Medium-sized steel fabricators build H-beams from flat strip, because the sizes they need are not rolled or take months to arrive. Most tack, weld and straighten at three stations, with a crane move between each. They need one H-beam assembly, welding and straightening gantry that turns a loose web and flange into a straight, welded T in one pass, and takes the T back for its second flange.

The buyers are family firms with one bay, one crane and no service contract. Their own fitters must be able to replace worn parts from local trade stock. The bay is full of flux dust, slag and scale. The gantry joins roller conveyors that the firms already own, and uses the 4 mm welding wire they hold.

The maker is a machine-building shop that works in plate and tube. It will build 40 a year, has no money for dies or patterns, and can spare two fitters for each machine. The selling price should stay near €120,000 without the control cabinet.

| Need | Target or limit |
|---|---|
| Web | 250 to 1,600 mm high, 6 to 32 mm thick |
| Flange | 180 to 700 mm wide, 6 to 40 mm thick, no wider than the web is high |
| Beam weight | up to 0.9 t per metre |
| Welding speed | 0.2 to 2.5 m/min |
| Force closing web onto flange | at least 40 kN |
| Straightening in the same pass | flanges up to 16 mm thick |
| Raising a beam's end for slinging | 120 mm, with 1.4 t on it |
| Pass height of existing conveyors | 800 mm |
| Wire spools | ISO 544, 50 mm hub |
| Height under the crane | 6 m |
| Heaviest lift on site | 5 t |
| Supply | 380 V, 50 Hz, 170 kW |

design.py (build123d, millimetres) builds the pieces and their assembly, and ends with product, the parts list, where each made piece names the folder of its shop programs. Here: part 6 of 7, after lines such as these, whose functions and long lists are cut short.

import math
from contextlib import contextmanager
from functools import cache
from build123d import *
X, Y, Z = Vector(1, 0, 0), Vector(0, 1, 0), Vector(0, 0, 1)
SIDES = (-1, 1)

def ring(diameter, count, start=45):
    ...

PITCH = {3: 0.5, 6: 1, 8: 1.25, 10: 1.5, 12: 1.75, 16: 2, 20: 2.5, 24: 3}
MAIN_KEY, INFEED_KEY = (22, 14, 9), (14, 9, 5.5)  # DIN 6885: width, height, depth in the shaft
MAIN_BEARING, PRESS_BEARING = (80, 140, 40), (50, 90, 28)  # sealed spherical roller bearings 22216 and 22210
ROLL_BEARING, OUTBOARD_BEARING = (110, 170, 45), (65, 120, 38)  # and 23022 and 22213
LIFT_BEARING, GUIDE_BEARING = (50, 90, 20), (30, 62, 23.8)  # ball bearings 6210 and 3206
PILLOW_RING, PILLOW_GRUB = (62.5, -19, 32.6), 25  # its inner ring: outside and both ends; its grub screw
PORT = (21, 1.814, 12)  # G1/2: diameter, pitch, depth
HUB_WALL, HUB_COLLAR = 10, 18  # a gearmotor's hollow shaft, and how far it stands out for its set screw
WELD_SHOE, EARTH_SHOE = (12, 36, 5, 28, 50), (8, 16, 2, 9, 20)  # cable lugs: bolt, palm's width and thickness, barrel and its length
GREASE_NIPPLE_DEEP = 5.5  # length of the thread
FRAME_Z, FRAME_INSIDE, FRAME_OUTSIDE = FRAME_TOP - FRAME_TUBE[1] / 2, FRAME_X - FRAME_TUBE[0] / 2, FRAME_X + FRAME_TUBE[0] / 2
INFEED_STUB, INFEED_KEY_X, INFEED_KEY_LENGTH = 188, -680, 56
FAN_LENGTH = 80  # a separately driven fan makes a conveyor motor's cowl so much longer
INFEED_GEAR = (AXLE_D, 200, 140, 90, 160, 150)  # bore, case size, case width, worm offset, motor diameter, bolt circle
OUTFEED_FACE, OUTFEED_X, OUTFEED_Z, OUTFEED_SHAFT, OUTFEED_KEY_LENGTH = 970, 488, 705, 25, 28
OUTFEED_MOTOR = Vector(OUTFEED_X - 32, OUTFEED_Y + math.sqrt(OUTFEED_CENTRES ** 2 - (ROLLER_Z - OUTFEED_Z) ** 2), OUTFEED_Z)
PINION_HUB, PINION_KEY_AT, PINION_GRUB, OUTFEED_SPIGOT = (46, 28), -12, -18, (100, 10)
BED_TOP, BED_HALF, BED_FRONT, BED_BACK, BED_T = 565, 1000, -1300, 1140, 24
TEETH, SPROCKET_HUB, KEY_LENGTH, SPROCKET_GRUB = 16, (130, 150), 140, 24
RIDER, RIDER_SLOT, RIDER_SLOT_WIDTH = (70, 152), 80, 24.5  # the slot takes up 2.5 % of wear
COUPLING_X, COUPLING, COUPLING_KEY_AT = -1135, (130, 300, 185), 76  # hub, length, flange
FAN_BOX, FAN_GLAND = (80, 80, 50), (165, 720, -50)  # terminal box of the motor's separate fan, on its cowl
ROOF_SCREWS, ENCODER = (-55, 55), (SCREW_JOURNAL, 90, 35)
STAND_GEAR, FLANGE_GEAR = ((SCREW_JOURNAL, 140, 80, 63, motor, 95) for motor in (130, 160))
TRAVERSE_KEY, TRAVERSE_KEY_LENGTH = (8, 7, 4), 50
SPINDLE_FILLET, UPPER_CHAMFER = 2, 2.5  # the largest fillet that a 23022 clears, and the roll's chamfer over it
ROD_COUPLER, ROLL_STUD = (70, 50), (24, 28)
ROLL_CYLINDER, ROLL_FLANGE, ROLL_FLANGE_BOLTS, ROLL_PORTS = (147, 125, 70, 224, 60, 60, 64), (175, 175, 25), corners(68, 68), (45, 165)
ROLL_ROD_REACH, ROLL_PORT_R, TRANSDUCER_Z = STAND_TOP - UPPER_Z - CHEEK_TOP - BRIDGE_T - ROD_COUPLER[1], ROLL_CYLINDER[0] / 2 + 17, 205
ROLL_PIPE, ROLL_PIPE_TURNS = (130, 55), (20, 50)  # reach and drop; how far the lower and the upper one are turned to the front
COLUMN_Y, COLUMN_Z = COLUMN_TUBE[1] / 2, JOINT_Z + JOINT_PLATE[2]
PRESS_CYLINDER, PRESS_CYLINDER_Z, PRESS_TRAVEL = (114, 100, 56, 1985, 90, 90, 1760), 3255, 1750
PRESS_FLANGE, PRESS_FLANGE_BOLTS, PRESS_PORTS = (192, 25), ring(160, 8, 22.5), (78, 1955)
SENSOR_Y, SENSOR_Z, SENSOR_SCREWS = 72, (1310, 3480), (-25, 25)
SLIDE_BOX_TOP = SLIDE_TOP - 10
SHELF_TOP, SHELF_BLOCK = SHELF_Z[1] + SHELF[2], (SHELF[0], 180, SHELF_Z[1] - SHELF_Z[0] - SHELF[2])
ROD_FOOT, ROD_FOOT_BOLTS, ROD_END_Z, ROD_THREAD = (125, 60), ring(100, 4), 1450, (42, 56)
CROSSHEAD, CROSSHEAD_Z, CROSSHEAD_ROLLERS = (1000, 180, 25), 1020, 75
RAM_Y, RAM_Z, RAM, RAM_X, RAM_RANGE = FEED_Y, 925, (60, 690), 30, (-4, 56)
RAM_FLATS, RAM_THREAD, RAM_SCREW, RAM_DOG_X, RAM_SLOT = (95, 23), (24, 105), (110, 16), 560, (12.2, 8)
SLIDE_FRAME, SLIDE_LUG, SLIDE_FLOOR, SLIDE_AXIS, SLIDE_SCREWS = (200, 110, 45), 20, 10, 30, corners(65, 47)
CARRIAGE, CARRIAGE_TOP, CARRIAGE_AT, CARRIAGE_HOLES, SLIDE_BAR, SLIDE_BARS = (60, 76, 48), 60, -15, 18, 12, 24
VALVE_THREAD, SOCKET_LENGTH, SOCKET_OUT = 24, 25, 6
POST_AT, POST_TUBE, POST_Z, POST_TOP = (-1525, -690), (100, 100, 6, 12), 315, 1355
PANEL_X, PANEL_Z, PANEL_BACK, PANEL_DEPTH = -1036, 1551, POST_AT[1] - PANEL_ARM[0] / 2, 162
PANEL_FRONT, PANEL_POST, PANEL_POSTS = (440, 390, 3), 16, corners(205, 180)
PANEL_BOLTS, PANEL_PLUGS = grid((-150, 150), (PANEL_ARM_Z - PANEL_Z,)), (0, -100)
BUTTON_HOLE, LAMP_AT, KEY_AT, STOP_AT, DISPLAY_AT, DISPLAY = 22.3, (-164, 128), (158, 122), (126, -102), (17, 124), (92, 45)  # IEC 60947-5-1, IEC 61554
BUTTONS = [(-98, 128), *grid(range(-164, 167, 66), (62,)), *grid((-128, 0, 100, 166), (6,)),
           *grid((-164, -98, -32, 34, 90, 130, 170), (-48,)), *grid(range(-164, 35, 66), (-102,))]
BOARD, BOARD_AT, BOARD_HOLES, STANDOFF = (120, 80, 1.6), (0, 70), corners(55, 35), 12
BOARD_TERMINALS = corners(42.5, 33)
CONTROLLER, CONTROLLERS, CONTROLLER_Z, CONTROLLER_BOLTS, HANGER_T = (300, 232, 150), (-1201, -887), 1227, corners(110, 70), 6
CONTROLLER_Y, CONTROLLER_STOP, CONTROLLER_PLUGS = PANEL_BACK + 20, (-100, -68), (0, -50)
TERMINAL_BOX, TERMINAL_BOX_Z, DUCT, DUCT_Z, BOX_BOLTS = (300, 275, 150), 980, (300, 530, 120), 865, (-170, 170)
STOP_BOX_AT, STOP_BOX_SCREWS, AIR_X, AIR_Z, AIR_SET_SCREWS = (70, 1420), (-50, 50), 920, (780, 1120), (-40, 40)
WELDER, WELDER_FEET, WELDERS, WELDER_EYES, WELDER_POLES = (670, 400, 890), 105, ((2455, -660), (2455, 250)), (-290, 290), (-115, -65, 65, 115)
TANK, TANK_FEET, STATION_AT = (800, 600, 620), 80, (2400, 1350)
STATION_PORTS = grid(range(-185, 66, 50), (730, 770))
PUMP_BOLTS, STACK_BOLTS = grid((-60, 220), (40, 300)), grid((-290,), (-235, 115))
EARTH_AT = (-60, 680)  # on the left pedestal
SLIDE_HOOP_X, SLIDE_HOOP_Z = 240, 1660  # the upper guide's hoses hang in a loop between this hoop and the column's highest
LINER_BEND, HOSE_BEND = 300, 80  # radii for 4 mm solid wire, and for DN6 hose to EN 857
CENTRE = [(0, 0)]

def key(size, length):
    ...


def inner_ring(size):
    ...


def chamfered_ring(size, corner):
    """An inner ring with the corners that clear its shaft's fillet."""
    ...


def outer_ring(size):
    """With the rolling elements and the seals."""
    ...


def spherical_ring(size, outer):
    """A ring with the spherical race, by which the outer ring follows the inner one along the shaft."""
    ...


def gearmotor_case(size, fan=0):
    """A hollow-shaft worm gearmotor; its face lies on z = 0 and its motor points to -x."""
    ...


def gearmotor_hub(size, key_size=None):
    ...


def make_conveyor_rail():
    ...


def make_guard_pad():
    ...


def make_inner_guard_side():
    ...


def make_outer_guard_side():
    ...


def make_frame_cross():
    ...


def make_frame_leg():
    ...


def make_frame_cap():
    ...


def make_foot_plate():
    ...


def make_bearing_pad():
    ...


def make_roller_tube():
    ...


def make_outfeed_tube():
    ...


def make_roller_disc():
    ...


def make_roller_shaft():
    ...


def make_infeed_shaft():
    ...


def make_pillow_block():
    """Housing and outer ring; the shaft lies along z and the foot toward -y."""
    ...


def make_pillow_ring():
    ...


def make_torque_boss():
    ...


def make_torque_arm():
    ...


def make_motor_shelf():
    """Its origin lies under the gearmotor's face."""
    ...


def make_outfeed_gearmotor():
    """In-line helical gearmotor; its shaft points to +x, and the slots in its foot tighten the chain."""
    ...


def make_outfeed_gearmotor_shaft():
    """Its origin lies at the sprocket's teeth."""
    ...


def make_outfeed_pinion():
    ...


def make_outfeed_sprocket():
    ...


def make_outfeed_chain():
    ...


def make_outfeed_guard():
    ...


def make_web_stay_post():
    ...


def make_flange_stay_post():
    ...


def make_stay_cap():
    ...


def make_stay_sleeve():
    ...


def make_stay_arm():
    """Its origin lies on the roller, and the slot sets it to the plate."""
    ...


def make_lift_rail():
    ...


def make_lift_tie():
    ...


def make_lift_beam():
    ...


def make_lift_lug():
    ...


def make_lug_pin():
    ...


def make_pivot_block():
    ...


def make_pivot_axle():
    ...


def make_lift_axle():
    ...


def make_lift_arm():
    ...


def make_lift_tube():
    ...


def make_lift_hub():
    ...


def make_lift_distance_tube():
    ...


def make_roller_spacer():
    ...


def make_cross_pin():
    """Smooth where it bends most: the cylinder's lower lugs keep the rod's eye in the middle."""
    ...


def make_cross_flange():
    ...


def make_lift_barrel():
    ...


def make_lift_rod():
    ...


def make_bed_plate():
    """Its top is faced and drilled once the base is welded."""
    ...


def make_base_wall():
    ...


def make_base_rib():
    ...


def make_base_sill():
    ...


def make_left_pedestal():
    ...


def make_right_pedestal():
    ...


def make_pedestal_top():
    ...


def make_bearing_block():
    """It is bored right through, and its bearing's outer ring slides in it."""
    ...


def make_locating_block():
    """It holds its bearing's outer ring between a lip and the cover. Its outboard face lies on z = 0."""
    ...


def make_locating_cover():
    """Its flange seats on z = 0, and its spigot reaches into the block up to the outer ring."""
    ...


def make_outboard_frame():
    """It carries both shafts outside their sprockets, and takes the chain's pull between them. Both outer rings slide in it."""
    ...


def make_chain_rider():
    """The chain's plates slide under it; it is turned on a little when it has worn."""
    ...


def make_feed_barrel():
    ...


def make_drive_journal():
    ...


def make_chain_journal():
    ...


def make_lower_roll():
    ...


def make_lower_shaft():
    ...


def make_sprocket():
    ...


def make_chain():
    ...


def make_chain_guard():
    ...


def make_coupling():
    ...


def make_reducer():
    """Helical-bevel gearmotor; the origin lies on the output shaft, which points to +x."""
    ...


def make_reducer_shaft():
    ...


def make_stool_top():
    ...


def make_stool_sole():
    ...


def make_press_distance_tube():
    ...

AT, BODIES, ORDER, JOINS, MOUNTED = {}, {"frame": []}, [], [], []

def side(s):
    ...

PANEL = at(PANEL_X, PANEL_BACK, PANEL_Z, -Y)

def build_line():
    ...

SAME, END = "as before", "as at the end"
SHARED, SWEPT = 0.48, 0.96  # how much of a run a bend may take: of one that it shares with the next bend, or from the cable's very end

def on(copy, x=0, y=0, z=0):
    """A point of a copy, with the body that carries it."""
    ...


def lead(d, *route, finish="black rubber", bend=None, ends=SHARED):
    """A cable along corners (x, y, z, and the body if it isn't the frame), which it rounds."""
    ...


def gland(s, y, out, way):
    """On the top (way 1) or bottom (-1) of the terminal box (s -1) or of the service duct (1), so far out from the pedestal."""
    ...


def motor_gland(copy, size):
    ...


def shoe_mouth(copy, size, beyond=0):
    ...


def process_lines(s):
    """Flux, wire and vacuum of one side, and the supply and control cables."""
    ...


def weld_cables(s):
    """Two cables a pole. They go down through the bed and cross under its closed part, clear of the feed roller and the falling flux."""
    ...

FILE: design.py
def oil_lines():
    x, top = STATION_AT[0], TANK_FEET + TANK[2]
    lines = [  # suction, pressure, return, and the pump's case drain
        lead(32, on("Oil tank-1", 330, 170, top), on("Pump motor-1", 330, 170, top + 190)),
        lead(20, on("Pump motor-1", 330, 100, top + 260), (SAME, END, SAME), (x + 200, END, END), on("Valve stack-1", -235, -60, top + 80)),
        lead(20, on("Valve stack-1", -235, -170, top + 50), (x - 40, SAME, SAME), (SAME, END, SAME), (SAME, END, END), on("Oil tank-1", -180, -TANK[1] / 2 - 30, top - 90)),
        lead(12, on("Pump motor-1", 360, 170, top + 330), (SAME, SAME, top + 420), (SAME, END, SAME), on("Oil tank-1", 360, 0, top), bend=HOSE_BEND, ends=SWEPT),
    ]
    for k, (y, z) in enumerate(STATION_PORTS):
        lines.append(lead(18, on("Valve stack-1", -345, y, z), (1900 - 15 * k, SAME, SAME), (1780 - 20 * k, SAME, 10), (1560 - 20 * k, END, SAME), (END, END, SAME),
                          gland(1, 70 + 23 * k, 100, -1), bend=220))
    for k in (0, 1):
        under_bracket = [(SAME, SAME, 3590), (SAME, 430, SAME)] * (k == 0)
        lines.append(lead(16, on(f"Port elbow-{k + 1}", 50, 0, 75), *under_bracket, (SAME, SAME, 3930), *[(SAME, 346, SAME)] * k, (975, 362 - 16 * k, SAME),
                          (SAME, SAME, 1650), (END, END, 1350), gland(1, 330, 55 + 25 * k, 1)))
        on_slide = [(SAME, 277 + 13 * k, SAME), (SLIDE_HOOP_X - 120, SAME, SLIDE_HOOP_Z), (SLIDE_HOOP_X + 60, SAME, SAME), (470, 340 + 14 * k, SAME), (SAME, SAME, 1490), (640, SAME, SAME)]
        lines.append(lead(12, on("Guide barrel-1", 51, 0, 30 + 35 * k), *[(*corner, "press") for corner in on_slide], (SAME, SAME, 3450), (SAME, 412 + 14 * k, 3620), (SAME, SAME, 3955),
                          (993, 338 + 14 * k, SAME), (SAME, SAME, 1700), (END, END, 1400), gland(1, 316 + 18 * k, 105, 1), bend=HOSE_BEND, ends=SWEPT))
        for s in SIDES:
            stand = f"{side(s)} stand"
            pipe = [on(f"Roll pipe-{k + 2 + s}", ROLL_PIPE[1] + reach, 0, ROLL_PIPE[0]) for reach in (0, 200)]
            lines.append(lead(16, *pipe, (SAME, SAME, 830 + 30 * k, stand), (s * (590 + 20 * k), BED_FRONT - 55 - 36 * k - 9 * s, SAME), (SAME, SAME, 9),
                              (END, SAME, SAME), (SAME, END, SAME), gland(1, 95 + 50 * k + 12 * s, 78, -1)))
        homeward = (600 + 25 * k, -1440, 10), (END, SAME, SAME), (SAME, END, SAME)
        lines.append(lead(18, on("Lift barrel-1", 78, 0, 270 + 40 * k), (230 + 100 * k, SAME, SAME), (SAME, -7380, 150), (60 + 290 * k, -7090, 10), (150 * k - 40, -6900, SAME),
                          (380, -6690 + 25 * k, SAME), (680 + 25 * k, SAME, SAME), (552, SAME, FRAME_Z - 20 * k), (SAME, -1440, SAME), *homeward, gland(1, 200 + 25 * k, 78, -1)))
        lines.append(lead(18, on("Lift barrel-2", 78, 0, 270 + 40 * k), (300, SAME, SAME), (SAME, SAME, 10), (600 + 25 * k, SAME, SAME), *homeward, gland(1, 250 + 25 * k, 78, -1)))
    return lines


def wiring():
    blue = "#2a62d8 plastic"
    lines = [
        lead(16, gland(-1, 283, 120, -1), (SAME, SAME, END), on("Reducer-1", 182.5, 483, -50)),
        lead(12, gland(-1, 320, 120, -1), (SAME, SAME, END), (SAME, END, SAME), on("Reducer-1", *FAN_GLAND)),
        lead(12, gland(-1, 320, 60, -1), (SAME, SAME, 7), (SAME, 1200, SAME), (-980, 1350, SAME), (SAME, END, SAME), (SAME, SAME, END), motor_gland("Infeed gearmotor-1", INFEED_GEAR)),
        lead(12, gland(-1, 320, 40, -1), (SAME, SAME, 40), (-1070, 1150, SAME), (-960, 1300, 7), (SAME, END, SAME), (SAME, SAME, END), motor_gland("Infeed gearmotor-2", INFEED_GEAR)),
        lead(12, on("Outfeed gearmotor-1", -216, 95, 0), (SAME, OUTFEED_MOTOR.Y + 200, SAME), (SAME, SAME, 7), (SAME, -3000, SAME), (760, -2800, SAME), (SAME, -1470, SAME),
             (END, SAME, SAME), (SAME, END, SAME), gland(1, 305, 78, -1)),
        lead(14, gland(-1, 320, 85, -1), (SAME, SAME, 8), (SAME, 1200, SAME), (-1005, 1350, SAME), (SAME, 1820, SAME), (END, SAME, SAME), (SAME, SAME, END), on("Pump motor-1", 112, 338, 960)),
        lead(14, on("Valve stack-1", -290, 95, 800), (SAME, 1750, SAME), (SAME, SAME, 8), (END, SAME, SAME), (SAME, END, SAME), gland(1, 330, 60, -1)),
        lead(20, gland(-1, 175, 60, -1), (SAME, SAME, 330), (END, SAME, SAME), gland(1, 175, 30, -1)),
        lead(8, gland(-1, 210, 60, -1), (SAME, SAME, 330), (END, SAME, SAME), gland(1, 210, 30, -1), finish=blue),
        lead(8, on("Stop box-1", 0, -36, 35), (SAME, SAME, 1330), (END, SAME, 1270), gland(1, STOP_BOX_AT[0], 30, 1)),
        lead(8, on("Air set-1", 28, 0, 30), (END, SAME, SAME), on("Service duct-1", -DUCT[0] / 2, AIR_Z[0] - DUCT_Z, 40), finish=blue),
        lead(8, on("Air set-1", -33, 18, 50), (SAME, -150, SAME), (1030, SAME, SAME), (SAME, END, 860), (SAME, SAME, 1040), (END, END, 1040), on("Air valve-1", 0, -23, 20), finish=blue),
        lead(6, on("Air valve-1", 28, 0, 20), (END, SAME, END), on("Service duct-1", -DUCT[0] / 2, 240, 40), finish="grey plastic"),
        lead(7, *(shoe_mouth("Earth terminal-1", EARTH_SHOE, reach) for reach in (0, 35)), (END, END, 805), gland(-1, COLUMN_Y - EARTH_AT[0], 25, -1), finish="#9ab82a plastic"),
        lead(8, on("Air valve-1", 0, 23, 20), (SAME, SAME, 1195), (SAME, -150, SAME), (SAME, SAME, 1250), (790, SAME, 1350), (SAME, SAME, 1500), (930, END, 1600), (SAME, SAME, END), on("Flux valve-2", 21, 0, 25), finish=blue, bend=120),
        lead(8, on("Air valve-1", 16, 23, 20), (SAME, SAME, 1195), (END, SAME, SAME), (SAME, END, SAME), gland(1, 110, 60, 1), finish=blue),
        lead(8, gland(-1, 70, 30, 1), (SAME, SAME, 1300), (SAME, END, 1400), (-930, END, 1600), (SAME, SAME, END), on("Flux valve-1", -21, 0, 25), finish=blue),
    ]
    for k, (y, motor, size) in enumerate(((80, "Stand gearmotor-1", STAND_GEAR), (320, "Flange guide gearmotor-1", FLANGE_GEAR))):
        lines.append(lead(12, gland(-1, y, 20, -1), (SAME, SAME, 500), (SAME, END, SAME), (SAME, SAME, END), motor_gland(motor, size)))
        s, stand = SIDES[k], f"{side(SIDES[k])} stand"
        lines.append(lead(6, *(on(f"Encoder-{k + 1}", 0, ENCODER[1] / 2 + reach, ENCODER[2] / 2) for reach in (0, 40)), (1040, SAME, SAME), (SAME, SAME, 480 + 10 * k),
                          (END, END, SAME), gland(1, COLUMN_Y + s * 100, 15, -1)))
        lines.append(lead(6, *(on(f"Roll barrel-{k + 1}", 0, ROLL_PORT_R + reach, TRANSDUCER_Z) for reach in (0, ROLL_PIPE[0] + 25)), (SAME, SAME, 890, stand),
                          (s * 570, BED_FRONT - 25 - 4 * s, SAME), (SAME, SAME, 4), (END, SAME, SAME), (SAME, END, SAME), gland(1, 130 + 10 * s, 55, -1)))
        lines.append(lead(6, on(f"Slide sensor-{k + 1}", -20, 0, 10 + 10 * k), *[(SAME, 200, SAME), (SAME, SAME, SENSOR_Z[0])] * k, (SAME, 540, SAME), (END, SAME, SAME),
                          (SAME, SAME, END), on("Service duct-1", DUCT[0] / 2, 120, 25 + 15 * k)))
    starts = [on(f"Panel plug-{k}", z=70) for k in (1, 2)] + [on(f"Controller plug-{k}", z=40) for k in (2, 3, 1)]
    for k, (start, reach) in enumerate(zip(starts, (100, 100, 60, 60, -60))):
        lines.append(lead(14 if k < 2 else 9, start, (start[0] + reach, SAME, SAME, "panel"), (SAME, -620 + 16 * k, SAME, "panel"), (POST_AT[0] - 30, SAME, SAME, "panel"),
                          (SAME, -450, 1210 + 16 * k), (END, -150, SAME), (SAME, END, SAME), gland(-1, 100 + 25 * k, 110, 1)))
    return lines


def panel_loom():
    """Two-core leads inside the panel: controls to the upper plug, and the relay board to the lower plug."""
    def inside(x, y, z):
        return *(PANEL * Pos(x, y, z)).position, "panel"

    middle = PANEL_DEPTH / 2
    upper, lower = ([inside(x, v, middle) for x in (PANEL_FRONT[0] / 2 - 60, PANEL_FRONT[0] / 2 - 14)] for v in PANEL_PLUGS)
    backs = [(*p, PANEL_DEPTH - 50) for p in (*BUTTONS, LAMP_AT, KEY_AT, STOP_AT)] + [(*DISPLAY_AT, PANEL_DEPTH - 67)]
    routes = [[inside(x, y, z), inside(x, y, 60), inside(110, PANEL_PLUGS[0] - 30 * (y > 0) + 15, 60), *upper] for x, y, z in backs]
    for x, y in BOARD_TERMINALS:
        mouth = [on("Relay board-1", x, y + math.copysign(reach, y), 6) for reach in (5, 40)]
        routes.append([*mouth, (SAME, PANEL_BACK - 55, SAME, "panel"), *lower])
    return [lead(4, *route, finish="grey plastic") for route in routes]


def cables():
    return [line for s in SIDES for line in process_lines(s) + weld_cables(s)] + oil_lines() + wiring() + panel_loom()


# ---------------------------------------------------------------- parts list

MILD = "mild steel S235"
STRONG = "structural steel S355"
SHAFT = "steel C45"
ALLOY = "alloy steel 42CrMo4"
SHEET = "steel DC01"
ALUMINIUM = "aluminium 6061-T6"
RACE = "bearing steel 100Cr6"
BLUE = "#24459a paint"
YELLOW = "#f59a14 paint"
OCHRE = "#d99c12 paint"
BLACK = "#232326 paint"
GREY = "#7c7f82 paint"
LIGHT = "#c6c6c0 paint"
DARK = "blackened steel"
BRIGHT = "bright steel"


def made(folder, material, finish, **words):
    return {"folder": folder, "material": material, "finish": finish, **words}


def bought(name, finish, grams, material="steel", **words):
    return {"bought": name, "finish": finish, "grams": grams, "material": material, **words}


def tapped(d, mouths, depth, pitch=None):
    return [{"male": False, "d": d, "pitch": pitch or PITCH[d], "from": list(Vector(p)), "to": list(Vector(p) + depth)} for p in mouths]


def stud(d, z, length, pitch=None):
    return [{"male": True, "d": d, "pitch": pitch or PITCH[d], "from": [0, 0, z], "to": [0, 0, z + length]}]


def hub_thread(size):
    return tapped(8, [(size[0] / 2 + HUB_WALL, 0, size[2] + HUB_COLLAR / 2)], -X * HUB_WALL)


PIECES = {
    "Conveyor rail": made("conveyor_rail", MILD, BLUE),
    "Frame cross": made("frame_cross", MILD, BLUE),
    "Frame leg": made("frame_leg", MILD, BLUE),
    "Frame cap": made("frame_cap", MILD, BLUE),
    "Foot plate": made("foot_plate", MILD, BLUE),
    "Bearing pad": made("bearing_pad", MILD, BLUE),
    "Roller tube": made("roller_tube", MILD, "#46484c paint"),
    "Roller disc": made("roller_disc", MILD, BLACK),
    "Roller shaft": made("roller_shaft", STRONG, BRIGHT),
    "Infeed shaft": made("infeed_shaft", STRONG, BRIGHT),
    "Pillow block": bought("cast iron plummer unit with insert ball bearing, size 210, for a 50 mm shaft", "#66765a paint", 2450, "cast iron"),
    "Pillow ring": bought("cast iron plummer unit with insert ball bearing, size 210, for a 50 mm shaft", BRIGHT, 350, threads=tapped(10, [(0, PILLOW_RING[0] / 2, PILLOW_GRUB)], -Y * 6)),
    "Torque boss": made("torque_boss", MILD, BLUE),
    "Torque arm": made("torque_arm", MILD, BLUE),
    "Infeed gearmotor": bought("worm gearbox 50:1 with hollow shaft 50, motor 0.75 kW 380 V and separate fan 24 V", BLUE, 40000, threads=tapped(8, ring(INFEED_GEAR[5], 4), Z * 20)),
    "Infeed gearmotor hub": bought("worm gearbox 50:1 with hollow shaft 50, motor 0.75 kW 380 V and separate fan 24 V", BRIGHT, 2200, threads=hub_thread(INFEED_GEAR)),
    "Infeed key": bought("parallel key DIN6885 A 14 x 9 x 56, steel C45", BRIGHT, 52),
    "Outfeed tube": made("outfeed_tube", MILD, "#46484c paint"),
    "Motor shelf": made("motor_shelf", MILD, BLUE),
    "Outfeed gearmotor": bought("helical gearbox 30:1 on feet with shaft 25, motor 0.55 kW 380 V and separate fan 24 V", BLUE, 17000, "cast iron"),
    "Outfeed gearmotor shaft": bought("helical gearbox 30:1 on feet with shaft 25, motor 0.55 kW 380 V and separate fan 24 V", BRIGHT, 520),
    "Outfeed key": bought("parallel key DIN6885 A 8 x 7 x 28, steel C45", BRIGHT, 12),
    "Outfeed pinion": bought("sprocket 10B-1, 13 teeth, bore 25 with keyway", DARK, 390, threads=tapped(6, [(PINION_HUB[0] / 2, 0, PINION_GRUB)], -X * 7)),
    "Outfeed sprocket": bought("weld-on sprocket 10B-1, 21 teeth, bore 50", DARK, 800, STRONG),
    "Outfeed chain": bought("roller chain 10B-1, simplex, 68 pitches", DARK, 1000),
    "Outfeed guard": made("outfeed_guard", SHEET, BLACK),
    "Inner guard side": made("inner_guard_side", SHEET, BLACK),
    "Outer guard side": made("outer_guard_side", SHEET, BLACK),
    "Guard pad": made("guard_pad", MILD, BLUE),
    "Web stay post": made("web_stay_post", MILD, BLUE),
    "Flange stay post": made("flange_stay_post", MILD, BLUE),
    "Stay cap": made("stay_cap", MILD, BLUE),
    "Stay sleeve": made("stay_sleeve", MILD, BLUE),
    "Stay arm": made("stay_arm", MILD, BLACK),
    "Lift rail": made("lift_rail", MILD, BLUE),
    "Lift tie": made("lift_tie", MILD, BLUE),
    "Lift beam": made("lift_beam", STRONG, BLUE),
    "Lift lug": made("lift_lug", MILD, BLUE),
    "Lug pin": made("lug_pin", SHAFT, DARK),
    "Pivot block": made("pivot_block", STRONG, BLUE),
    "Pivot axle": made("pivot_axle", SHAFT, BRIGHT),
    "Lift axle": made("lift_axle", SHAFT, BRIGHT),
    "Lift arm": made("lift_arm", STRONG, BLUE),
    "Lift tube": made("lift_tube", MILD, BLACK),
    "Lift hub": made("lift_hub", STRONG, BLUE),
    "Lift distance tube": made("lift_distance_tube", MILD, BRIGHT),
    "Press distance tube": made("press_distance_tube", MILD, BRIGHT),
    "Roller spacer": made("roller_spacer", MILD, DARK),
    "Cross pin": made("cross_pin", ALLOY, BLUE),
    "Cross flange": made("cross_flange", MILD, BLUE),
    "Lift barrel": bought("hydraulic cylinder 63/35 x 125, eyes for pins of 40 and 60, with counterbalance valve set to 130 bar, 160 bar", BLUE, 10000),
    "Lift rod": bought("hydraulic cylinder 63/35 x 125, eyes for pins of 40 and 60, with counterbalance valve set to 130 bar, 160 bar", BLUE, 6000),
    "Bed plate": made("bed_plate", MILD, BLUE),
    "Base wall": made("base_wall", MILD, BLUE),
    "Base rib": made("base_rib", MILD, BLUE),
    "Base sill": made("base_sill", MILD, BLUE),
    "Left pedestal": made("left_pedestal", MILD, BLUE),
    "Right pedestal": made("right_pedestal", MILD, BLUE),
    "Pedestal top": made("pedestal_top", MILD, BLUE),
    "Bearing block": made("bearing_block", STRONG, BLUE),
    "Locating block": made("locating_block", STRONG, BLUE),
    "Locating cover": made("locating_cover", STRONG, BLUE),
    "Outboard frame": made("outboard_frame", STRONG, BLUE),
    "Chain rider": made("chain_rider", "cast iron", DARK, threads=tapped(24, [(0, 0, RIDER[1])], -Z * 44)),
    "Feed barrel": made("feed_barrel", ALLOY, BRIGHT),
    "Drive journal": made("drive_journal", ALLOY, BRIGHT),
    "Chain journal": made("chain_journal", ALLOY, BRIGHT),
    "Lower roll": made("lower_roll", ALLOY, BRIGHT),
    "Lower shaft": made("lower_shaft", ALLOY, BRIGHT),
    "Main bearing outer ring": bought("sealed spherical roller bearing 22216-2RS, 80 x 140 x 40", BRIGHT, 1700, RACE),
    "Main bearing inner ring": bought("sealed spherical roller bearing 22216-2RS, 80 x 140 x 40", BRIGHT, 800, RACE),
    "Roll bearing outer ring": bought("sealed spherical roller bearing 23022-2RS, 110 x 170 x 45", BRIGHT, 2500, RACE),
    "Roll bearing inner ring": bought("sealed spherical roller bearing 23022-2RS, 110 x 170 x 45", BRIGHT, 1250, RACE),
    "Outboard bearing outer ring": bought("sealed spherical roller bearing 22213-2RS, 65 x 120 x 38", BRIGHT, 1100, RACE),
    "Outboard bearing inner ring": bought("sealed spherical roller bearing 22213-2RS, 65 x 120 x 38", BRIGHT, 550, RACE),
    "Press bearing outer ring": bought("sealed spherical roller bearing 22210-2RS, 50 x 90 x 28", BRIGHT, 480, RACE),
    "Press bearing inner ring": bought("sealed spherical roller bearing 22210-2RS, 50 x 90 x 28", BRIGHT, 220, RACE),
    "Lift bearing outer ring": bought("ball bearing 6210-2RS, 50 x 90 x 20", BRIGHT, 320, RACE),
    "Lift bearing inner ring": bought("ball bearing 6210-2RS, 50 x 90 x 20", BRIGHT, 140, RACE),
    "Guide bearing outer ring": bought("double-row ball bearing 3206-2RS, 30 x 62 x 23.8", BRIGHT, 200, RACE),
    "Guide bearing inner ring": bought("double-row ball bearing 3206-2RS, 30 x 62 x 23.8", BRIGHT, 90, RACE),
    "Sprocket": bought("sprocket 24B-3, 16 teeth, 42CrMo4 with hardened rims, bore 78 with two keyways", DARK, 17500, threads=tapped(12, [(SPROCKET_HUB[0] / 2, 0, SPROCKET_GRUB)], -X * 20)),
    "Chain": bought("roller chain 24B-3, triplex, 54 pitches", DARK, 43000),
    "Sprocket key": bought("parallel key DIN6885 A 22 x 14 x 140, steel 42CrMo4", BRIGHT, 327),
    "Coupling key": bought("parallel key DIN6885 A 22 x 14 x 140, steel 42CrMo4", BRIGHT, 327),
    "Chain guard": made("chain_guard", SHEET, BLACK),
    "Coupling": bought("gear coupling 11 kN m, long hubs of 42CrMo4, bores 80 and 78, each with two keyways", DARK, 23000, threads=tapped(12, [(COUPLING[0] / 2, 0, s * COUPLING_KEY_AT) for s in SIDES], -X * 20)),
    "Reducer": bought("helical-bevel reducer 300:1, 8 kN m, with motor 4 kW 380 V and separate fan", BLACK, 310000, "cast iron"),
    "Reducer shaft": bought("helical-bevel reducer 300:1, 8 kN m, with motor 4 kW 380 V and separate fan", BRIGHT, 17000),
    "Stool top": made("stool_top", MILD, BLUE),
    "Stool sole": made("stool_sole", MILD, BLUE),
    "Stool leg": made("stool_leg", MILD, BLUE),
    "Coupling guard": made("coupling_guard", SHEET, YELLOW),
    "Guard leg": made("guard_leg", MILD, YELLOW),
    "Guard foot": made("guard_foot", MILD, YELLOW),
    "Earth brush": bought("spring-loaded earth brush 1250 A in an insulated holder", "copper", 4500, "copper"),
    "Cable bush": bought("rubber cable grommet 29 x 40 for a 24 mm wall, EPDM", "black rubber", 25, "rubber"),
    "Stand sole": made("stand_sole", STRONG, BLUE),
    "Guide sole": made("guide_sole", STRONG, BLUE),
    "Way strip": made("way_strip", SHAFT, BRIGHT),
    "Gib": made("gib", SHAFT, BLUE),
    "Keeper": made("keeper", SHAFT, BLUE),
    "Grease nipple": bought("grease nipple M6, DIN 71412 A, straight", "zinc steel", 3.1, "zinc steel", threads=stud(6, -GREASE_NIPPLE_DEEP, GREASE_NIPPLE_DEEP)),
    "Wall foot": made("wall_foot", MILD, BLUE),
    "Nut bracket": made("nut_bracket", MILD, BLUE),
    "Screw wall": made("screw_wall", MILD, BLUE),
    "Screw roof": made("screw_roof", SHEET, BLUE),
    "Screw bush": bought("flanged sintered bronze bush 30 x 38 x 24", "bronze", 85, "sintered bronze"),
    "Lead screw": bought("lead screw Tr40x7, left and right hand, ends machined, with two bronze flange nuts", BRIGHT, 12000),
    "Lead nut": bought("lead screw Tr40x7, left and right hand, ends machined, with two bronze flange nuts", "bronze", 1400, "bronze"),
    "Stand gearmotor": bought("worm gearbox 15:1 with hollow shaft 30 and motor 0.55 kW 380 V", BLUE, 14000, threads=tapped(8, ring(STAND_GEAR[5], 4), Z * 20)),
    "Stand gearmotor hub": bought("worm gearbox 15:1 with hollow shaft 30 and motor 0.55 kW 380 V", BRIGHT, 900, threads=hub_thread(STAND_GEAR)),
    "Flange guide gearmotor": bought("worm gearbox 15:1 with hollow shaft 30 and motor 1.1 kW 380 V", BLUE, 19000, threads=tapped(8, ring(FLANGE_GEAR[5], 4), Z * 20)),
    "Flange guide gearmotor hub": bought("worm gearbox 15:1 with hollow shaft 30 and motor 1.1 kW 380 V", BRIGHT, 900, threads=hub_thread(FLANGE_GEAR)),
    "Traverse key": bought("parallel key DIN6885 A 8 x 7 x 50, steel C45", BRIGHT, 21),
    "Encoder": bought("absolute multi-turn encoder 24 V with hollow shaft 30 and two limit contacts", BLACK, 550, "aluminium", threads=tapped(8, ring(STAND_GEAR[5], 4), Z * 20)),
    "Encoder hub": bought("absolute multi-turn encoder 24 V with hollow shaft 30 and two limit contacts", BRIGHT, 400, threads=hub_thread(ENCODER)),
    "Guide post": made("guide_post", MILD, BLUE),
    "Guide post cap": made("guide_post_cap", MILD, BLUE),
    "Housing post": made("housing_post", MILD, BLUE),
    "Left housing cover": made("left_housing_cover", SHEET, BLUE),
    "Right housing cover": made("right_housing_cover", SHEET, BLUE),
    "Stand plate": made("stand_plate", STRONG, BLUE),
    "Stand head": made("stand_head", STRONG, BLUE),
    "Stand tie": made("stand_tie", MILD, BLUE),
    "Chock cheek": made("chock_cheek", STRONG, BLUE),
    "Roll cheek": made("roll_cheek", STRONG, BLUE),
    "Chock web": made("chock_web", STRONG, BLUE),
    "Chock link": made("chock_link", STRONG, BLUE),
    "Chock bridge": made("chock_bridge", STRONG, BLUE),
    "Chock shim": made("chock_shim", SHEET, BRIGHT),
    "Chock liner": bought("self-lubricating bronze wear strip with graphite plugs, 35 x 6 x 340", "bronze", 540, "bronze"),
    "Depth pointer": made("depth_pointer", SHEET, YELLOW),
    "Depth scale": bought("self-adhesive engraved scale, 60 mm, zero in the middle", BLUE, 2, "aluminium"),
    "Roll spindle": made("roll_spindle", ALLOY, BRIGHT),
    "Upper roll": made("upper_roll", ALLOY, DARK),
    "Spindle cap": made("spindle_cap", MILD, YELLOW),
    "Roll barrel": bought("hydraulic cylinder 125/70 x 64, front flange, with built-in position transducer, 160 bar", YELLOW, 18000, threads=tapped(PORT[0], [(0, ROLL_PORT_R, z) for z in ROLL_PORTS], -Y * 15, PORT[1])),
    "Roll rod": bought("hydraulic cylinder 125/70 x 64, front flange, with built-in position transducer, 160 bar", "chrome", 13500, threads=stud(ROLL_STUD[0], -ROLL_ROD_REACH, -ROLL_STUD[1])),
    "Rod coupler": bought("self-aligning piston rod coupler M24, 180 kN in thrust", DARK, 1400, threads=stud(ROLL_STUD[0], 0, -ROLL_STUD[1]) + tapped(ROLL_STUD[0], [(0, 0, ROD_COUPLER[1])], -Z * 30)),
    "Roll pipe": bought("hydraulic hose end G1/2, long 90 degree steel bend", "zinc steel", 330, threads=stud(PORT[0], 0, -PORT[2], PORT[1])),
    "Left column": made("left_column", MILD, BLUE),
    "Right column": made("right_column", MILD, BLUE),
    "Column flange": made("column_flange", MILD, BLUE),
    "Column cap": made("column_cap", MILD, BLUE),
    "Crossbeam": made("crossbeam", MILD, BLUE),
    "Bracket plate": made("bracket_plate", MILD, BLUE),
    "Bracket cheek": made("bracket_cheek", MILD, BLUE),
    "Slide rail": made("slide_rail", SHAFT, BLUE),
    "Rail dowel": {"bought": "ISO2338 8x35", "finish": BLUE},
    "Press barrel": bought("hydraulic cylinder 100/56 x 1760, middle flange, cushioned, with counterbalance valve on the barrel, 160 bar", YELLOW, 50000, threads=tapped(PORT[0], [(PRESS_CYLINDER[0] / 2, 0, z) for z in PRESS_PORTS], -X * 15, PORT[1])),
    "Press rod": bought("hydraulic cylinder 100/56 x 1760, middle flange, cushioned, with counterbalance valve on the barrel, 160 bar", "chrome", 42000, threads=stud(ROD_THREAD[0], ROD_END_Z - PRESS_CYLINDER_Z, -ROD_THREAD[1], 2)),
    "Rod foot": bought("rod end flange M42 x 2, ISO 8132", YELLOW, 6000, threads=tapped(ROD_THREAD[0], [(0, 0, ROD_END_Z - SHELF_TOP)], -Z * 60, 2)),
    "Port elbow": bought("hydraulic elbow fitting G1/2, long", "zinc steel", 300, threads=stud(PORT[0], 0, -PORT[2], PORT[1])),
    "Slide sensor": bought("inductive proximity switch 24 V, block form, range 15", "#e0801c plastic", 130, "PBT"),
    "Slide plate": made("slide_plate", MILD, YELLOW),
    "Slide deck": made("slide_deck", MILD, YELLOW),
    "Slide end": made("slide_end", MILD, YELLOW),
    "Slide back": made("slide_back", MILD, YELLOW),
    "Shelf plate": made("shelf_plate", MILD, YELLOW),
    "Shelf block": made("shelf_block", MILD, YELLOW),
    "Shelf gusset": made("shelf_gusset", MILD, YELLOW),
    "Wheel cover": made("wheel_cover", SHEET, YELLOW),
    "Side sign": made("side_sign", "aluminium 5052-H32", "aluminium"),
    "Middle sign": made("middle_sign", "aluminium 5052-H32", "aluminium"),
    "Fork plate": made("fork_plate", MILD, BLACK),
    "Fork cheek": made("fork_cheek", STRONG, BLACK),
    "Fork apron": made("fork_apron", MILD, BLACK),
    "Press roller": made("press_roller", ALLOY, BRIGHT),
    "Press pin": made("press_pin", ALLOY, DARK),
    "Press spacer": made("press_spacer", MILD, DARK),
    "Roller stud": made("roller_stud", ALLOY, BRIGHT),
    "Guide roller": made("guide_roller", ALLOY, DARK),
    "Slide wheel": made("slide_wheel", ALLOY, DARK),
    "Guide sleeve": made("guide_sleeve", STRONG, YELLOW),
    "Guide rod": made("guide_rod", "hardened shaft steel", "chrome"),
    "Crosshead": made("crosshead", MILD, BLACK),
    "Guide barrel": bought("hydraulic cylinder 40/25 x 210, front flange, extended rod, with pilot check valve, 160 bar", YELLOW, 4000),
    "Guide piston rod": bought("hydraulic cylinder 40/25 x 210, front flange, extended rod, with pilot check valve, 160 bar", "chrome", 3300, threads=stud(16, CROSSHEAD_Z + CROSSHEAD[2] - SLIDE_BOX_TOP, -22)),
    "Side pad": made("side_pad", MILD, BLUE),
    "Barrel saddle": made("barrel_saddle", MILD, BLUE),
    "Ram barrel": made("ram_barrel", STRONG, YELLOW),
    "Ram bush": bought("plain bronze bush 60 x 70 x 150 with graphite plugs", "bronze", 1250, "bronze"),
    "Ram": made("ram", SHAFT, "chrome", threads=tapped(RAM_THREAD[0], [(0, 0, RAM[1])], -Z * (RAM_THREAD[1] - 6))),
    "Ram screw": made("ram_screw", SHAFT, DARK, threads=stud(RAM_THREAD[0], -RAM_SCREW[0], RAM_SCREW[0] - RAM_SCREW[1])),
    "Barrel cap": made("barrel_cap", "cast iron", "zinc steel"),
    "Handwheel": bought("spoked handwheel DIN 950, 160, bore 20, with handle", "chrome", 1300, "cast iron", threads=tapped(8, [(20, 0, 12)], -X * 10)),
    "Torch stub": made("torch_stub", MILD, BLACK),
    "Torch plate": made("torch_plate", MILD, BLACK),
    "Cross slide frame": made("slide_frame", ALUMINIUM, "black anodised aluminium"),
    "Lift slide frame": made("slide_frame", ALUMINIUM, "aluminium"),
    "Slide carriage": made("slide_carriage", "cast iron", DARK, threads=tapped(12, [(-CARRIAGE[0] / 2, 0, SLIDE_AXIS)], X * CARRIAGE[0])),
    "Slide bar": made("slide_bar", SHAFT, BRIGHT),
    "Slide screw": {"bought": "ROD M12x235"},
    "Slide knob": bought("star knob 55 with steel hub, M12", "black plastic", 55, "PA6", threads=tapped(12, CENTRE, Z * 22) + tapped(6, [(13, 0, 10)], -X * 7)),
    "Lock nut M8": {"bought": "ISO7040 M8"},
    "Lock nut M12": {"bought": "ISO7040 M12"},
    "Clinch nut M6": {"bought": "CLINCH M6"},
    "Torch arm": made("torch_arm", ALUMINIUM, "black anodised aluminium"),
    "Torch holder": made("torch_holder", MILD, BLACK),
    "Torch clamp": made("torch_clamp", "phenolic laminate", "#5a3a22 plastic"),
    "Torch": made("torch", "copper", "copper", threads=tapped(12, CENTRE, Z * 18)),
    "Contact tip": made("contact_tip", "copper", "copper", threads=stud(12, 3, 11)),
    "Torch lug": made("torch_lug", "copper", "copper"),
    "Weld cable shoe": bought("crimped cable lug 240 mm2 for M12", "copper", 190, "copper"),
    "Suction nozzle": made("suction_nozzle", "stainless steel 304", "stainless steel"),
    "Flux tube": made("flux_tube", "stainless steel 304", "stainless steel"),
    "Left wire feeder": bought("submerged-arc wire feeder, left hand, with geared DC motor 110 V 150 W", BLACK, 14000, "aluminium"),
    "Left feed roll": bought("submerged-arc wire feeder, left hand, with geared DC motor 110 V 150 W", BRIGHT, 250),
    "Right wire feeder": bought("submerged-arc wire feeder, right hand, with geared DC motor 110 V 150 W", BLACK, 14000, "aluminium"),
    "Right feed roll": bought("submerged-arc wire feeder, right hand, with geared DC motor 110 V 150 W", BRIGHT, 250),
    "Feeder shelf": made("feeder_shelf", MILD, BLUE),
    "Feeder pad": made("feeder_pad", "phenolic laminate", "#5a3a22 plastic"),
    "Feeder bush": bought("insulating shoulder bush 10.5 x 13 x 12, flange 28 x 3, phenolic laminate", "#5a3a22 plastic", 3, "phenolic laminate"),
    "Hopper shell": made("hopper_shell", SHEET, OCHRE),
    "Hopper cone": made("hopper_cone", SHEET, OCHRE),
    "Hopper lid": made("hopper_lid", SHEET, OCHRE),
    "Hopper band": made("hopper_band", SHEET, OCHRE),
    "Hose stub": made("hose_stub", MILD, OCHRE),
    "Sieve ring": made("sieve_ring", SHEET, OCHRE),
    "Slag sieve": bought("steel sieve disc 268, 4 mm mesh", "grey steel", 520, MILD),
    "Hopper baffle": made("hopper_baffle", SHEET, GREY),
    "Flap valve": bought("rubber duckbill check valve DN32 in a hose sleeve, with two hose clamps", "#a9a59a rubber", 130, "rubber"),
    "Lid knob": made("lid_knob", MILD, OCHRE),
    "Lid seal": bought("self-adhesive foam ring 268 x 287 x 6, closed-cell EPDM", "black rubber", 4, "foam"),
    "Stub plug": bought("rubber bung for a 34 mm bore, EPDM", "#d99c12 rubber", 25, "rubber"),
    "Catch base": bought("weld-on toggle catch, 100 long", OCHRE, 50, MILD),
    "Catch lever": bought("weld-on toggle catch, 100 long", OCHRE, 60, MILD),
    "Hopper saddle": made("hopper_saddle", MILD, OCHRE),
    "Hopper rib": made("hopper_rib", MILD, OCHRE),
    "Flux box": made("flux_box", SHEET, OCHRE),
    "Flux box end": made("flux_box_end", MILD, OCHRE),
    "Flux box back": made("flux_box_back", MILD, OCHRE),
    "Flux pad": made("flux_pad", MILD, BLUE),
    "Sight frame": bought("level sight glass 200 x 62", "white plastic", 120, "aluminium"),
    "Sight pane": bought("level sight glass 200 x 62", "#2c2a22 plastic", 50, "glass"),
    "Flux valve": bought("pneumatic pinch valve DN16, M24", "aluminium", 250, "aluminium", threads=stud(VALVE_THREAD, 0, -VALVE_THREAD)),
    "Valve socket": bought("weld-in socket M24, 25 long", OCHRE, 85, MILD, threads=tapped(VALVE_THREAD, CENTRE, Z * SOCKET_LENGTH)),
    "Vacuum unit": bought("flux recovery vacuum unit 3 kW 380 V with filter, gauge and timed vent valve", GREY, 95000),
    "Vacuum gauge": bought("flux recovery vacuum unit 3 kW 380 V with filter, gauge and timed vent valve", "white plastic", 60, "glass"),

    "Deck beam": made("deck_beam", MILD, BLUE),
    "Ladder pad": made("ladder_pad", MILD, BLUE),
    "Deck joist": made("deck_joist", MILD, BLUE),
    "Deck noggin": made("deck_noggin", MILD, BLUE),
    "Left deck": made("left_deck", MILD, BLUE),
    "Right deck": made("right_deck", MILD, BLUE),
    "Deck pad": made("deck_pad", MILD, BLUE),
    "Deck brace": made("deck_brace", MILD, BLUE),
    "Left handrail": made("left_handrail", MILD, YELLOW),
    "Right handrail": made("right_handrail", MILD, YELLOW),
    "Lower post": made("lower_post", MILD, YELLOW),
    "Upper post": made("upper_post", MILD, YELLOW),
    "Ladder stile": made("ladder_stile", MILD, YELLOW),
    "Ladder rung": made("ladder_rung", STRONG, YELLOW),
    "Railing cap": made("railing_cap", MILD, YELLOW),
    "Ladder tie": made("ladder_tie", MILD, YELLOW),
    "Front toe board": made("front_toe_board", MILD, YELLOW),
    "Side toe board": made("side_toe_board", MILD, YELLOW),
    "Back toe board": made("back_toe_board", MILD, YELLOW),
    "Gate hinge": bought("weld-on self-closing gate 470 x 820, with closing spring and two pin lugs", YELLOW, 70, MILD),
    "Ladder gate": bought("weld-on self-closing gate 470 x 820, with closing spring and two pin lugs", YELLOW, 5500, MILD),
    "Reel base": made("reel_base", MILD, BLACK),
    "Reel mast": made("reel_mast", MILD, BLACK),
    "Reel leg": made("reel_leg", MILD, BLACK),
    "Reel collar": made("reel_collar", MILD, BLACK),
    "Reel head": made("reel_head", MILD, BLACK),
    "Reel spindle": made("reel_spindle", MILD, BLACK),
    "Reel hub sleeve": bought("insulating spool hub 50 for ISO 544 spools, with drag brake and retaining ring nut", DARK, 520),
    "Reel hub": bought("insulating spool hub 50 for ISO 544 spools, with drag brake and retaining ring nut", "black plastic", 270, "PA6"),
    "Wire bush": bought("rubber grommet 10 x 20 for a 4 mm wall, EPDM", "black rubber", 4, "rubber"),
    "Post floor": made("post_floor", MILD, BLUE),
    "Post base": made("post_base", MILD, BLUE),
    "Post seat": made("post_seat", MILD, BLUE),
    "Post flange": made("post_flange", MILD, BLUE),
    "Post": made("post", MILD, BLUE),
    "Post cap": made("post_cap", MILD, BLUE),
    "Swing pin": made("swing_pin", STRONG, BRIGHT),
    "Knuckle": made("knuckle", STRONG, BLUE),
    "Stop pin": {"bought": "ISO2338 12x30"},
    "Panel arm": made("panel_arm", MILD, BLUE),
    "Arm cap": made("arm_cap", MILD, BLUE),
    "Hanger": made("hanger", MILD, BLUE),
    "Panel box": made("panel_box", SHEET, LIGHT),
    "Panel pillar": made("panel_pillar", ALUMINIUM, "aluminium"),
    "Panel front": made("panel_front", SHEET, LIGHT),
    "Push button": bought("industrial push button 22 mm, momentary, raised, 1 NO, 24 V", "black plastic", 18, "PA6", threads=stud(22, -1, -16, 1.5)),
    "Push button block": bought("industrial push button 22 mm, momentary, raised, 1 NO, 24 V", "grey plastic", 24, "PA6", threads=tapped(22, CENTRE, -Z * 18, 1.5)),
    "Lamp": bought("signal lamp 22 mm, LED 24 V", "green plastic", 18, "PA6", threads=stud(22, -1, -16, 1.5)),
    "Lamp block": bought("signal lamp 22 mm, LED 24 V", "grey plastic", 24, "PA6", threads=tapped(22, CENTRE, -Z * 18, 1.5)),
    "Reset key": bought("key switch 22 mm, spring return, 1 NO, 24 V", "chrome", 35, "brass", threads=stud(22, -1, -16, 1.5)),
    "Reset key block": bought("key switch 22 mm, spring return, 1 NO, 24 V", "grey plastic", 24, "PA6", threads=tapped(22, CENTRE, -Z * 18, 1.5)),
    "Stop button": bought("emergency stop button 22 mm, 40 mm head, twist release, 3 NC", "red plastic", 18, "PA6", threads=stud(22, -1, -16, 1.5)),
    "Stop button block": bought("emergency stop button 22 mm, 40 mm head, twist release, 3 NC", "grey plastic", 24, "PA6", threads=tapped(22, CENTRE, -Z * 18, 1.5)),
    "Speed display": bought("digital panel meter 96 x 48, 24 V, snap-in", "black plastic", 180, "ABS"),
    "Panel plug": bought("circular connector M25, 37 poles, with plug and lock nut", "black plastic", 90, "PA6", threads=stud(25, 0, -14, 1.5)),
    "Panel plug nut": bought("circular connector M25, 37 poles, with plug and lock nut", "black plastic", 5, "PA6", threads=tapped(25, CENTRE, Z * 6, 1.5)),
    "Relay board": made("relay_board", "FR4", "green plastic"),
    "Board standoff": bought("brass spacer M3 x 12, tapped through", "brass", 2, "brass", threads=tapped(3, CENTRE, Z * STANDOFF)),
    "Weld controller": bought("submerged-arc weld controller with wire-feed driver 110 V", BLACK, 5500, threads=tapped(8, CONTROLLER_BOLTS, Z * 16) + tapped(22, [(*CONTROLLER_STOP, CONTROLLER[2] - 10)], -Z * 20, 1.5)
                              + [t for s in SIDES for t in tapped(25, [(s * CONTROLLER[0] / 2, v, CONTROLLER[2] / 2) for v in CONTROLLER_PLUGS], X * -s * 16, 1.5)]),
    "Controller meters": bought("submerged-arc weld controller with wire-feed driver 110 V", "#c9a39c plastic", 30, "PC"),
    "Controller stop": bought("mushroom stop button 22 mm, 40 mm head, 1 NC", "#f0602a plastic", 20, "PA6", threads=stud(22, -1, -16, 1.5)),
    "Controller plug": bought("circular plug M25, 14 poles", "zinc steel", 110, "aluminium", threads=stud(25, 0, -14, 1.5)),
    "Terminal box": bought("steel terminal box 300 x 275 x 150 with 380 V supply connector, terminals, cable glands and earth stud", BLACK, 6000),
    "Service duct": bought("steel junction box 300 x 530 x 120 with hose bulkheads and terminals", BLACK, 14000),
    "Earth terminal": bought("crimped earth lug 16 mm2 for M8", "copper", 12, "copper"),
    "Hose hoop": made("hose_hoop", MILD, BLUE),
    "Stop box": bought("emergency stop station, 2 NC", "#f08a1c plastic", 150, "PC"),
    "Stop box button": bought("emergency stop station, 2 NC", "red plastic", 30, "PA6"),
    "Air set": bought("air filter and regulator G1/4 with gauge", GREY, 450, "aluminium"),
    "Air valve": bought("solenoid air valve 3/2, 24 V", "aluminium", 250, "aluminium"),
    "Welding source": bought("submerged-arc welding source 1250 A, 380 V 69 kW", "#303033 paint", 125000, threads=tapped(16, [(x, 0, WELDER_FEET + WELDER[2]) for x in WELDER_EYES], -Z * 32)),
    "Eye bolt": bought("lifting eye bolt DIN 580 M16", "zinc steel", 280, threads=stud(16, 0, -27)),
    "Oil tank": bought("hydraulic reservoir 250 l with return filter, filled", GREY, 310000, threads=tapped(12, [(*p, TANK_FEET + TANK[2]) for p in PUMP_BOLTS + STACK_BOLTS], -Z * 25)),
    "Pump motor": bought("pressure-compensated axial piston pump 13 l/min, 160 bar, with motor 4 kW 380 V", "#4f9aa3 paint", 60000),
    "Valve stack": bought("six-station manifold, size 6, with four solenoid and two proportional valves, four reducing-relieving valves, relief and holding valves, 24 V", BLACK, 68000),
    "T-beam": bought("tacked T-section, flange 400 x 12, web 600 x 12, 6 m", "grey steel", 565000, STRONG, prop=True),
    "Bush 50": bought("wrapped composite bush 50 x 55 x 30", "bronze", 93, "bronze"),
    "Bush 40": bought("wrapped composite bush 40 x 44 x 40", "bronze", 80, "bronze"),
    "Circlip 30": bought("shaft circlip DIN 471 30 x 1.5", DARK, 4, "spring steel", flexible=True),
    "Circlip 40": bought("shaft circlip DIN 471 40 x 1.75", DARK, 7, "spring steel", flexible=True),
    "Circlip 50": bought("shaft circlip DIN 471 50 x 2", DARK, 11, "spring steel", flexible=True),
    "Circlip 65": bought("shaft circlip DIN 471 65 x 2.5", DARK, 19, "spring steel", flexible=True),
    "Circlip 80": bought("shaft circlip DIN 471 80 x 2.5", DARK, 28, "spring steel", flexible=True),
    "Stop stud": bought("M10 stud, 20 long, with thread lock patch DIN 267-28", DARK, 9, threads=stud(10, 0, -20)),
    "Spring washer": bought("conical spring washer DIN 6796, 10.5 x 23 x 2.5, drawn flat", DARK, 6, "spring steel"),
    "Thick washer 10": bought("thick washer DIN 7349, 10.5 x 25 x 4", "zinc steel", 13),
    "Thick washer 12": bought("thick washer DIN 7349, 13 x 30 x 6", "zinc steel", 27),
    "Thick washer 16": bought("thick washer DIN 7349, 17 x 40 x 6", "zinc steel", 49),
    "Thick washer 24": bought("thick washer DIN 7349, 25 x 50 x 10", "zinc steel", 115),
    "Bore circlip": bought("bore circlip DIN 472 62 x 2", DARK, 12, "spring steel", flexible=True),
    "Support ring 80": bought("support washer DIN 988 S 80 x 100 x 3.5", DARK, 77, "spring steel"),
    "Washer bolt M16x40": bought("hexagon bolt with captive washer, ISO 10644, M16, 40 long, class 8.8", "zinc steel", 110, threads=stud(16, 0, -37)),
    "Washer bolt M16x180": bought("hexagon bolt DIN 931, M16, 180 long, class 8.8, with washer", "zinc steel", 330, threads=stud(16, -133, -44)),
    "Bolt M12x20": {"bought": "ISO4017 M12x20"},
    "Bolt M12x25": {"bought": "ISO4017 M12x25", "finish": BLUE},
    "Bolt M12x30": {"bought": "ISO4017 M12x30", "finish": BLUE},
    "Bolt M12x35": {"bought": "ISO4017 M12x35", "finish": BLUE},
    "Bolt M12x40": {"bought": "ISO4017 M12x40"},
    "Bolt M12x50": {"bought": "ISO4017 M12x50", "finish": DARK},
    "Bolt M16x25": {"bought": "ISO4017 M16x25", "finish": BLUE},
    "Bolt M16x30": {"bought": "ISO4017 M16x30", "finish": BLUE},
    "Bolt M16x35": {"bought": "ISO4017 M16x35", "finish": DARK},
    "Bolt M16x45": {"bought": "ISO4017 M16x45", "finish": YELLOW},
    "Bolt M16x60": {"bought": "ISO4017 M16x60", "finish": BLUE},
    "Bolt M16x110": {"bought": "ISO4017 M16x110", "finish": DARK},
    "Bolt M20x45": {"bought": "ISO4017 M20x45", "finish": BLUE},
    "Bolt M20x65": {"bought": "ISO4017 M20x65"},
    "Bolt M20x110": {"bought": "ISO4017 M20x110"},
    "Bolt M24x65": {"bought": "ISO4017 M24x65"},
    "Bolt M24x100": {"bought": "ISO4017 M24x100"},
    "Screw M3x6": {"bought": "ISO4762 M3x6"},
    "Screw M6x12": {"bought": "ISO4762 M6x12"},
    "Screw M6x16": {"bought": "ISO4762 M6x16"},
    "Screw M6x20": {"bought": "ISO4762 M6x20"},
    "Screw M6x40": {"bought": "ISO4762 M6x40"},
    "Screw M8x12": {"bought": "ISO4762 M8x12"},
    "Screw M8x16": {"bought": "ISO4762 M8x16", "finish": DARK},
    "Screw M8x20": {"bought": "ISO4762 M8x20"},
    "Screw M8x25": {"bought": "ISO4762 M8x25"},
    "Screw M8x30": {"bought": "ISO4762 M8x30"},
    "Screw M8x35": {"bought": "ISO4762 M8x35"},
    "Screw M8x40": {"bought": "ISO4762 M8x40"},
    "Screw M10x20": {"bought": "ISO4762 M10x20"},
    "Screw M10x25": {"bought": "ISO4762 M10x25"},
    "Screw M10x30": {"bought": "ISO4762 M10x30"},
    "Screw M10x140": {"bought": "ISO4762 M10x140"},
    "Screw M12x30": {"bought": "ISO4762 M12x30"},
    "Screw M12x40": {"bought": "ISO4762 M12x40", "finish": BLUE},
    "Screw M12x80": {"bought": "ISO4762 M12x80", "finish": YELLOW},
    "Screw M16x70": {"bought": "ISO4762 M16x70"},
    "Sunk screw M6x16": {"bought": "ISO10642 M6x16"},
    "Set screw M6x6": {"bought": "ISO4026 M6x6"},
    "Set screw M8x10": {"bought": "ISO4026 M8x10"},
    "Set screw M8x16": {"bought": "ISO4026 M8x16"},
    "Set screw M10x8": {"bought": "ISO4026 M10x8"},
    "Set screw M12x20": {"bought": "ISO4026 M12x20"},
    "Set screw M12x50": {"bought": "ISO4026 M12x50"},
    "Set screw M12x60": {"bought": "ISO4026 M12x60"},
}


def copies(name, piece):
    return [place * piece for place in AT[name]]


if __name__ == "__main__":
    build_line()
    assembly = Compound(children=[
        *copies("Conveyor rail", make_conveyor_rail()),  # Conveyor rail
        *copies("Frame cross", make_frame_cross()),  # Frame cross
        *copies("Frame leg", make_frame_leg()),  # Frame leg
        *copies("Frame cap", make_frame_cap()),  # Frame cap
        *copies("Foot plate", make_foot_plate()),  # Foot plate
        *copies("Bearing pad", make_bearing_pad()),  # Bearing pad
        *copies("Roller tube", make_roller_tube()),  # Roller tube
        *copies("Roller disc", make_roller_disc()),  # Roller disc
        *copies("Roller shaft", make_roller_shaft()),  # Roller shaft
        *copies("Infeed shaft", make_infeed_shaft()),  # Infeed shaft
        *copies("Pillow block", make_pillow_block()),  # Pillow block
        *copies("Pillow ring", make_pillow_ring()),  # Pillow ring
        *copies("Torque boss", make_torque_boss()),  # Torque boss
        *copies("Torque arm", make_torque_arm()),  # Torque arm
        *copies("Infeed gearmotor", gearmotor_case(INFEED_GEAR, FAN_LENGTH)),  # Infeed gearmotor
        *copies("Infeed gearmotor hub", gearmotor_hub(INFEED_GEAR, INFEED_KEY)),  # Infeed gearmotor hub
        *copies("Infeed key", key(INFEED_KEY, INFEED_KEY_LENGTH)),  # Infeed key
        *copies("Outfeed tube", make_outfeed_tube()),  # Outfeed tube
        *copies("Motor shelf", make_motor_shelf()),  # Motor shelf
        *copies("Outfeed gearmotor", make_outfeed_gearmotor()),  # Outfeed gearmotor
        *copies("Outfeed gearmotor shaft", make_outfeed_gearmotor_shaft()),  # Outfeed gearmotor shaft
        *copies("Outfeed key", key(TRAVERSE_KEY, OUTFEED_KEY_LENGTH)),  # Outfeed key
        *copies("Outfeed pinion", make_outfeed_pinion()),  # Outfeed pinion
        *copies("Outfeed sprocket", make_outfeed_sprocket()),  # Outfeed sprocket
        *copies("Outfeed chain", make_outfeed_chain()),  # Outfeed chain
        *copies("Outfeed guard", make_outfeed_guard()),  # Outfeed guard
        *copies("Inner guard side", make_inner_guard_side()),  # Inner guard side
        *copies("Outer guard side", make_outer_guard_side()),  # Outer guard side
        *copies("Guard pad", make_guard_pad()),  # Guard pad
        *copies("Web stay post", make_web_stay_post()),  # Web stay post
        *copies("Flange stay post", make_flange_stay_post()),  # Flange stay post
        *copies("Stay cap", make_stay_cap()),  # Stay cap
        *copies("Stay sleeve", make_stay_sleeve()),  # Stay sleeve
        *copies("Stay arm", make_stay_arm()),  # Stay arm
        *copies("Lift rail", make_lift_rail()),  # Lift rail
        *copies("Lift tie", make_lift_tie()),  # Lift tie
        *copies("Lift beam", make_lift_beam()),  # Lift beam
        *copies("Lift lug", make_lift_lug()),  # Lift lug
        *copies("Lug pin", make_lug_pin()),  # Lug pin
        *copies("Pivot block", make_pivot_block()),  # Pivot block
        *copies("Pivot axle", make_pivot_axle()),  # Pivot axle
        *copies("Lift axle", make_lift_axle()),  # Lift axle
        *copies("Lift arm", make_lift_arm()),  # Lift arm
        *copies("Lift tube", make_lift_tube()),  # Lift tube
        *copies("Lift hub", make_lift_hub()),  # Lift hub
        *copies("Lift distance tube", make_lift_distance_tube()),  # Lift distance tube
        *copies("Press distance tube", make_press_distance_tube()),  # Press distance tube
        *copies("Roller spacer", make_roller_spacer()),  # Roller spacer
        *copies("Cross pin", make_cross_pin()),  # Cross pin
        *copies("Cross flange", make_cross_flange()),  # Cross flange
        *copies("Lift barrel", make_lift_barrel()),  # Lift barrel
        *copies("Lift rod", make_lift_rod()),  # Lift rod
        *copies("Bed plate", make_bed_plate()),  # Bed plate
        *copies("Base wall", make_base_wall()),  # Base wall
        *copies("Base rib", make_base_rib()),  # Base rib
        *copies("Base sill", make_base_sill()),  # Base sill
        *copies("Left pedestal", make_left_pedestal()),  # Left pedestal
        *copies("Right pedestal", make_right_pedestal()),  # Right pedestal
        *copies("Pedestal top", make_pedestal_top()),  # Pedestal top
        *copies("Bearing block", make_bearing_block()),  # Bearing block
        *copies("Locating block", make_locating_block()),  # Locating block
        *copies("Locating cover", make_locating_cover()),  # Locating cover
        *copies("Outboard frame", make_outboard_frame()),  # Outboard frame
        *copies("Chain rider", make_chain_rider()),  # Chain rider
        *copies("Feed barrel", make_feed_barrel()),  # Feed barrel
        *copies("Drive journal", make_drive_journal()),  # Drive journal
        *copies("Chain journal", make_chain_journal()),  # Chain journal
        *copies("Lower roll", make_lower_roll()),  # Lower roll
        *copies("Lower shaft", make_lower_shaft()),  # Lower shaft
        *copies("Main bearing outer ring", spherical_ring(MAIN_BEARING, outer=True)),  # Main bearing outer ring
        *copies("Main bearing inner ring", spherical_ring(MAIN_BEARING, outer=False)),  # Main bearing inner ring
        *copies("Roll bearing outer ring", outer_ring(ROLL_BEARING)),  # Roll bearing outer ring
        *copies("Roll bearing inner ring", chamfered_ring(ROLL_BEARING, SPINDLE_FILLET)),  # Roll bearing inner ring
        *copies("Outboard bearing outer ring", spherical_ring(OUTBOARD_BEARING, outer=True)),  # Outboard bearing outer ring
        *copies("Outboard bearing inner ring", spherical_ring(OUTBOARD_BEARING, outer=False)),  # Outboard bearing inner ring
        *copies("Press bearing outer ring", outer_ring(PRESS_BEARING)),  # Press bearing outer ring
        *copies("Press bearing inner ring", inner_ring(PRESS_BEARING)),  # Press bearing inner ring
        *copies("Lift bearing outer ring", outer_ring(LIFT_BEARING)),  # Lift bearing outer ring
        *copies("Lift bearing inner ring", inner_ring(LIFT_BEARING)),  # Lift bearing inner ring
        *copies("Guide bearing outer ring", outer_ring(GUIDE_BEARING)),  # Guide bearing outer ring
        *copies("Guide bearing inner ring", inner_ring(GUIDE_BEARING)),  # Guide bearing inner ring
        *copies("Sprocket", make_sprocket()),  # Sprocket
        *copies("Chain", make_chain()),  # Chain
        *copies("Sprocket key", key(MAIN_KEY, KEY_LENGTH)),  # Sprocket key
        *copies("Coupling key", key(MAIN_KEY, KEY_LENGTH)),  # Coupling key
        *copies("Chain guard", make_chain_guard()),  # Chain guard
        *copies("Coupling", make_coupling()),  # Coupling
        *copies("Reducer", make_reducer()),  # Reducer
        *copies("Reducer shaft", make_reducer_shaft()),  # Reducer shaft
        *copies("Stool top", make_stool_top()),  # Stool top
        *copies("Stool sole", make_stool_sole()),  # Stool sole
